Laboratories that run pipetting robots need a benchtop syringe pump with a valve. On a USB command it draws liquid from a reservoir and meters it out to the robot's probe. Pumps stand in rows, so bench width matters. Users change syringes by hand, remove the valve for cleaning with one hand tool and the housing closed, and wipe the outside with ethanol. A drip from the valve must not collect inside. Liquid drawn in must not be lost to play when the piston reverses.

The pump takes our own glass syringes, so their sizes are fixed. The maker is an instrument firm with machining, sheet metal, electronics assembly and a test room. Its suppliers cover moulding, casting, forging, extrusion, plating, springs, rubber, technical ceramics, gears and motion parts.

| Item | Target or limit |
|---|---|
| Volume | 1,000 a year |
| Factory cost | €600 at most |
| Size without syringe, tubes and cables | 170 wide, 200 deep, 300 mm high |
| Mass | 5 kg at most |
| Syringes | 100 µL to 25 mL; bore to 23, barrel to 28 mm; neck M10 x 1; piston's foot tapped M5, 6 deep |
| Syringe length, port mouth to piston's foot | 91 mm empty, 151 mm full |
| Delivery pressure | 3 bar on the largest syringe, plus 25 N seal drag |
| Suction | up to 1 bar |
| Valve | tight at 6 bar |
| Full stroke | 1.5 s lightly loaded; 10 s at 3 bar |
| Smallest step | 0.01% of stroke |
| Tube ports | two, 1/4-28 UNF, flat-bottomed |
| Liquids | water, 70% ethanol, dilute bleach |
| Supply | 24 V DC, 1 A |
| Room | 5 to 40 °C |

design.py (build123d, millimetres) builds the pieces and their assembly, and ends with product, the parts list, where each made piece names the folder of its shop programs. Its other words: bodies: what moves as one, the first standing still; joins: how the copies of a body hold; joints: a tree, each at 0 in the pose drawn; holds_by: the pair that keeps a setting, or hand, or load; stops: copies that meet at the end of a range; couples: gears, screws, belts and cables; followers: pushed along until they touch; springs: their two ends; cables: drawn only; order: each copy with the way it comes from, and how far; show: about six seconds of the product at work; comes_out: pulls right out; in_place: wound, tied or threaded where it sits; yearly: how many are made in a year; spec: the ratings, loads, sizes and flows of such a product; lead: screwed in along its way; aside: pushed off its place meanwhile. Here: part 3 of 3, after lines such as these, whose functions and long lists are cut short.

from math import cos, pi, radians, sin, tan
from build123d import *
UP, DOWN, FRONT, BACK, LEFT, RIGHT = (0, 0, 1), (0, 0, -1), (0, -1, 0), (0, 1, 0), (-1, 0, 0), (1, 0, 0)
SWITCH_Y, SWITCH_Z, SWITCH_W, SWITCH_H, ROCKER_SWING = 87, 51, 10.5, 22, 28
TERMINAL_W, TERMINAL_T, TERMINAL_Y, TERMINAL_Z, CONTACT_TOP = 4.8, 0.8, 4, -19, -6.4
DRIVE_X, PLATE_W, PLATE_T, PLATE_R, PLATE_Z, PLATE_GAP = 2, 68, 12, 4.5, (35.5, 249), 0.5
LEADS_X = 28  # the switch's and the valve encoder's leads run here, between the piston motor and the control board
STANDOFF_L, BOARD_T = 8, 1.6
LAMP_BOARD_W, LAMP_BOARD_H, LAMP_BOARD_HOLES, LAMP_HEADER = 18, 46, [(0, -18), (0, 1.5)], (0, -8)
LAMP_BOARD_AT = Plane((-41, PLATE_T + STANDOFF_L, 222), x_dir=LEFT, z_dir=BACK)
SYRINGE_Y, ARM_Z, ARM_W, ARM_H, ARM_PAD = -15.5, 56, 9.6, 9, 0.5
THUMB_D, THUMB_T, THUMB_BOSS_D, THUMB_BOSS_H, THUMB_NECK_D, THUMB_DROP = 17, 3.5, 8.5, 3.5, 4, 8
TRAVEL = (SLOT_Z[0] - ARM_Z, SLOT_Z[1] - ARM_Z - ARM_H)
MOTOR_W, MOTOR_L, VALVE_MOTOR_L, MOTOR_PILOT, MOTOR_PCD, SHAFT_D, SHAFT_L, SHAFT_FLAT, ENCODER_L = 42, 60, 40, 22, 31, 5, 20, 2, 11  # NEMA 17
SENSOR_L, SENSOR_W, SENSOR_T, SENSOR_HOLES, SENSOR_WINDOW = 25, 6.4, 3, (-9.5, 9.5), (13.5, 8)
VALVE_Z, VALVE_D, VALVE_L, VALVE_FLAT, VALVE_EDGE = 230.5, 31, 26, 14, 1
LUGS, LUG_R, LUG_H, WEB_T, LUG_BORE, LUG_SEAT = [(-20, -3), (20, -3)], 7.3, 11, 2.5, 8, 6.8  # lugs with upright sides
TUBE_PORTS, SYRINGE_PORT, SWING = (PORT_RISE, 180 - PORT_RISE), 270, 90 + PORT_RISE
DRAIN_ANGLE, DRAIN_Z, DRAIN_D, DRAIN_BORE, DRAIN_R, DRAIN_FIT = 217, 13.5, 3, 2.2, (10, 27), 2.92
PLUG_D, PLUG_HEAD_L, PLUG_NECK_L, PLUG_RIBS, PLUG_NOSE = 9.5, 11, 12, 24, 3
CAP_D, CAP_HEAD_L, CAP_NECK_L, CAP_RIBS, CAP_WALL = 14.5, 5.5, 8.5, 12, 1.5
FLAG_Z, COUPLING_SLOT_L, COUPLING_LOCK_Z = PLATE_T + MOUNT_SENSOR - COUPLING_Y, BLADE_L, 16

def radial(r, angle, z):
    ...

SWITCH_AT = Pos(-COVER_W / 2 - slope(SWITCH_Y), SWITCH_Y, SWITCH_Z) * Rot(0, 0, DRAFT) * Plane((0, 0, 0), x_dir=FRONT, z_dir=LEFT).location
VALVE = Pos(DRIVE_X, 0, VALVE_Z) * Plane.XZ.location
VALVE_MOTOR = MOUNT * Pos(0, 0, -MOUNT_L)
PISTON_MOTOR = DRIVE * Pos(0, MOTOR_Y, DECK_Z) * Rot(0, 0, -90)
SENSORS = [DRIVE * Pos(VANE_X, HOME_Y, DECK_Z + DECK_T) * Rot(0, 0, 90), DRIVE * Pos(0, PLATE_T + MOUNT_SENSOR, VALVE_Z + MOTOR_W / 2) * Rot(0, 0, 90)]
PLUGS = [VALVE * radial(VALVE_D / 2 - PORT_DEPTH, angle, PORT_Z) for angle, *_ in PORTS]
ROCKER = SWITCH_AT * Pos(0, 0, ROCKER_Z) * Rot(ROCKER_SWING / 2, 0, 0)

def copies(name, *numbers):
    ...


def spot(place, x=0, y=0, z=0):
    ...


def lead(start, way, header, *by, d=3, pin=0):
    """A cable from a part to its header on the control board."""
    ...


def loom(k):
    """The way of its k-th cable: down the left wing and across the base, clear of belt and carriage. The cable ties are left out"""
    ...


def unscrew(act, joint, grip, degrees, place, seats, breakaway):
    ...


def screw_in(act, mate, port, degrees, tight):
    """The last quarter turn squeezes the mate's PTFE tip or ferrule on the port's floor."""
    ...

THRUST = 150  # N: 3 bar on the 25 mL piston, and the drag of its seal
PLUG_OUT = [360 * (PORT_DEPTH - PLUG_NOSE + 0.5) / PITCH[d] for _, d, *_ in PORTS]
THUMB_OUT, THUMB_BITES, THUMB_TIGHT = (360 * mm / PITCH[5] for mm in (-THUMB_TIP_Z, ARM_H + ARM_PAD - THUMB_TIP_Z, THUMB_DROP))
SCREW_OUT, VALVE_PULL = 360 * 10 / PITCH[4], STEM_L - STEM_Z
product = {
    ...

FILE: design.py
    "cables": [
        lead(spot(PISTON_MOTOR, MOTOR_W / 2 + 5, 0, 6 - MOTOR_L), FRONT, "piston motor", ((14, 76, 131), RIGHT)),
        lead(spot(PISTON_MOTOR, MOTOR_W / 2, 0, -MOTOR_L - ENCODER_L / 2), FRONT, "piston encoder", ((14, 84, 104), RIGHT)),
        lead(spot(VALVE_MOTOR, MOTOR_W / 2 + 5, 0, 6 - VALVE_MOTOR_L), RIGHT, "valve motor", ((40, 78, 216), DOWN), ((30, 68, 186), DOWN)),
        lead(spot(VALVE_MOTOR, MOTOR_W / 2, 0, -VALVE_MOTOR_L - ENCODER_L / 2), RIGHT, "valve encoder", ((35, 96, 216), DOWN), ((LEADS_X, 100, 183), DOWN), ((LEADS_X, 103, 112), DOWN)),
        lead(spot(SENSORS[0], 0, SENSOR_W / 2, SENSOR_T / 2), LEFT, "piston home", *loom(2), d=2),
        lead(spot(SENSORS[1], 0, SENSOR_W / 2, SENSOR_T / 2), LEFT, "valve home", ((-22, 31, 254), LEFT), ((-36, 36, 236), DOWN), *loom(1), d=2),
        lead(spot(LAMP_BOARD_AT.location, *LAMP_HEADER, BOARD_T), BACK, "lamps", *loom(0), d=2),
        *[lead(spot(SWITCH_AT, 0, y, TERMINAL_Z), RIGHT, "switch", *[((LEADS_X, 111 + y / 2, z), UP) for z in (100, 170)], d=1.6, pin=pin) for y, pin in ((-TERMINAL_Y, 1.25), (TERMINAL_Y, -1.25))],
    ],
    "spec": {
        "size": [146, 171, 269], "grams": 4400, "volts": 24, "watts": 24, "bar": 3, "rpm": 1200, "range_c": [5, 40], "celsius": [5, 40],
        "mates": [["Valve body-1", "1/4-28 port"], ["Motor mount-1", "NEMA 17"]],
        "wetted": ["Valve body-1", *copies("Gasket", 1, 2, 3), "Stator-1", "Rotor-1"], "meets": ["water", "ethanol", "bleach"],
        "work": [{"drive": "motor", "by": "motor", "out": "lift", "travel": TRAVEL[1] - TRAVEL[0], "newtons": THRUST, "rated": 400}],  # at 2.25 A peak and 200 rpm
        "loads": [{"on": "Arm-1", "newtons": THRUST, "way": DOWN, "at": [DRIVE_X, SYRINGE_Y, ARM_Z + ARM_H + ARM_PAD]}],
        "flows": [{"of": "water", "bar": 3, "bore": 1.2, "in": spot(PLUGS[1], 0, 0, -1), "out": spot(PLUGS[2], 0, 0, -1), "open": {"select": 0}, "shut": {"select": SWING}},
                  {"of": "water", "bar": 3, "bore": 1.2, "in": spot(PLUGS[2], 0, 0, -1), "out": spot(PLUGS[0], 0, 0, -1), "open": {"select": SWING}, "shut": {"select": 0}}],
        "acts": [
            unscrew("unscrew syringe port plug", "syringe plug", "Syringe plug-1", PLUG_OUT[2], spot(PLUGS[2], CAP_D / 2, 0, CAP_NECK_L + CAP_HEAD_L - 1), ["Valve body-1"], 120),
            unscrew("unscrew tube port plug", "left plug", "Port plug-2", PLUG_OUT[1], spot(PLUGS[1], PLUG_D / 2, 0, PLUG_NECK_L + PLUG_HEAD_L / 2), ["Valve body-1"], 100),
            unscrew("undo valve screw with a 3 mm key", "left screw", "Valve screw-1", SCREW_OUT, spot(VALVE, *LUGS[0], LUG_H), ["Valve body-1", "Front plate-1"], 500),
            {"act": "pull valve off", "mate": "valve", "from": 0, "to": VALVE_PULL, "grip": "Valve body-1", "at": spot(VALVE, 0, VALVE_FLAT, VALVE_L - 4), "hold": "Cover-1",
             "by": [["Retainer-1", "Front plate-1"], ["Valve stem-1", "Coupling-1"]], "curve": [[0, 1], [COUPLING_SLOT_L, 0.5], [VALVE_PULL, 0.2]], "source": "worked"},
            screw_in("screw syringe into valve", "syringe", PLUGS[2], 1800, 300),
            {"act": "tighten piston screw", "joint": "clamp", "mate": "piston's foot, M5", "from": 0, "to": THUMB_TIGHT, "grip": "Piston screw-1", "hold": "Arm-1",
             "at": [DRIVE_X + THUMB_D / 2, SYRINGE_Y, ARM_Z - THUMB_DROP - THUMB_BOSS_H - THUMB_T / 2], "by": [["Piston screw-1", "Arm-1"]],
             "curve": [[0, 3], [THUMB_BITES, 3], [THUMB_TIGHT - 5, 5], [THUMB_TIGHT, 300]], "source": "worked"},
            screw_in("fitting nut", "1/4-28 fitting", PLUGS[1], 1800, 250),
            # The hose grips the tube's plain end, which has no barb
            {"act": "hose on barb", "mate": "silicone hose 2.5 x 4.5", "from": 0, "to": 8, "grip": "Vent tube-1", "at": spot(VALVE * radial(DRAIN_R[1], DRAIN_ANGLE, DRAIN_Z)),
             "hold": "Cover-1", "by": ["stretch of the hose"], "curve": [[0, 0], [1, 6], [8, 15]], "source": "worked"},
            {"act": "key press", "joint": "power", "from": 0, "to": ROCKER_SWING, "grip": "Rocker-1", "at": spot(ROCKER, 0, 6.5, 6.8), "hold": "Cover-1",
             "by": ["Rocker spring-1", ["Rocker plunger-1", "Contact blade-1"], ["Rocker plunger-1", "Rocker-1"]],
             "curve": [[0, 5], [10, 3.5], [14, 1.3], [18, -0.5], [ROCKER_SWING - 0.5, -1.5], [ROCKER_SWING, 3]], "source": "worked"},
        ],
    },
}
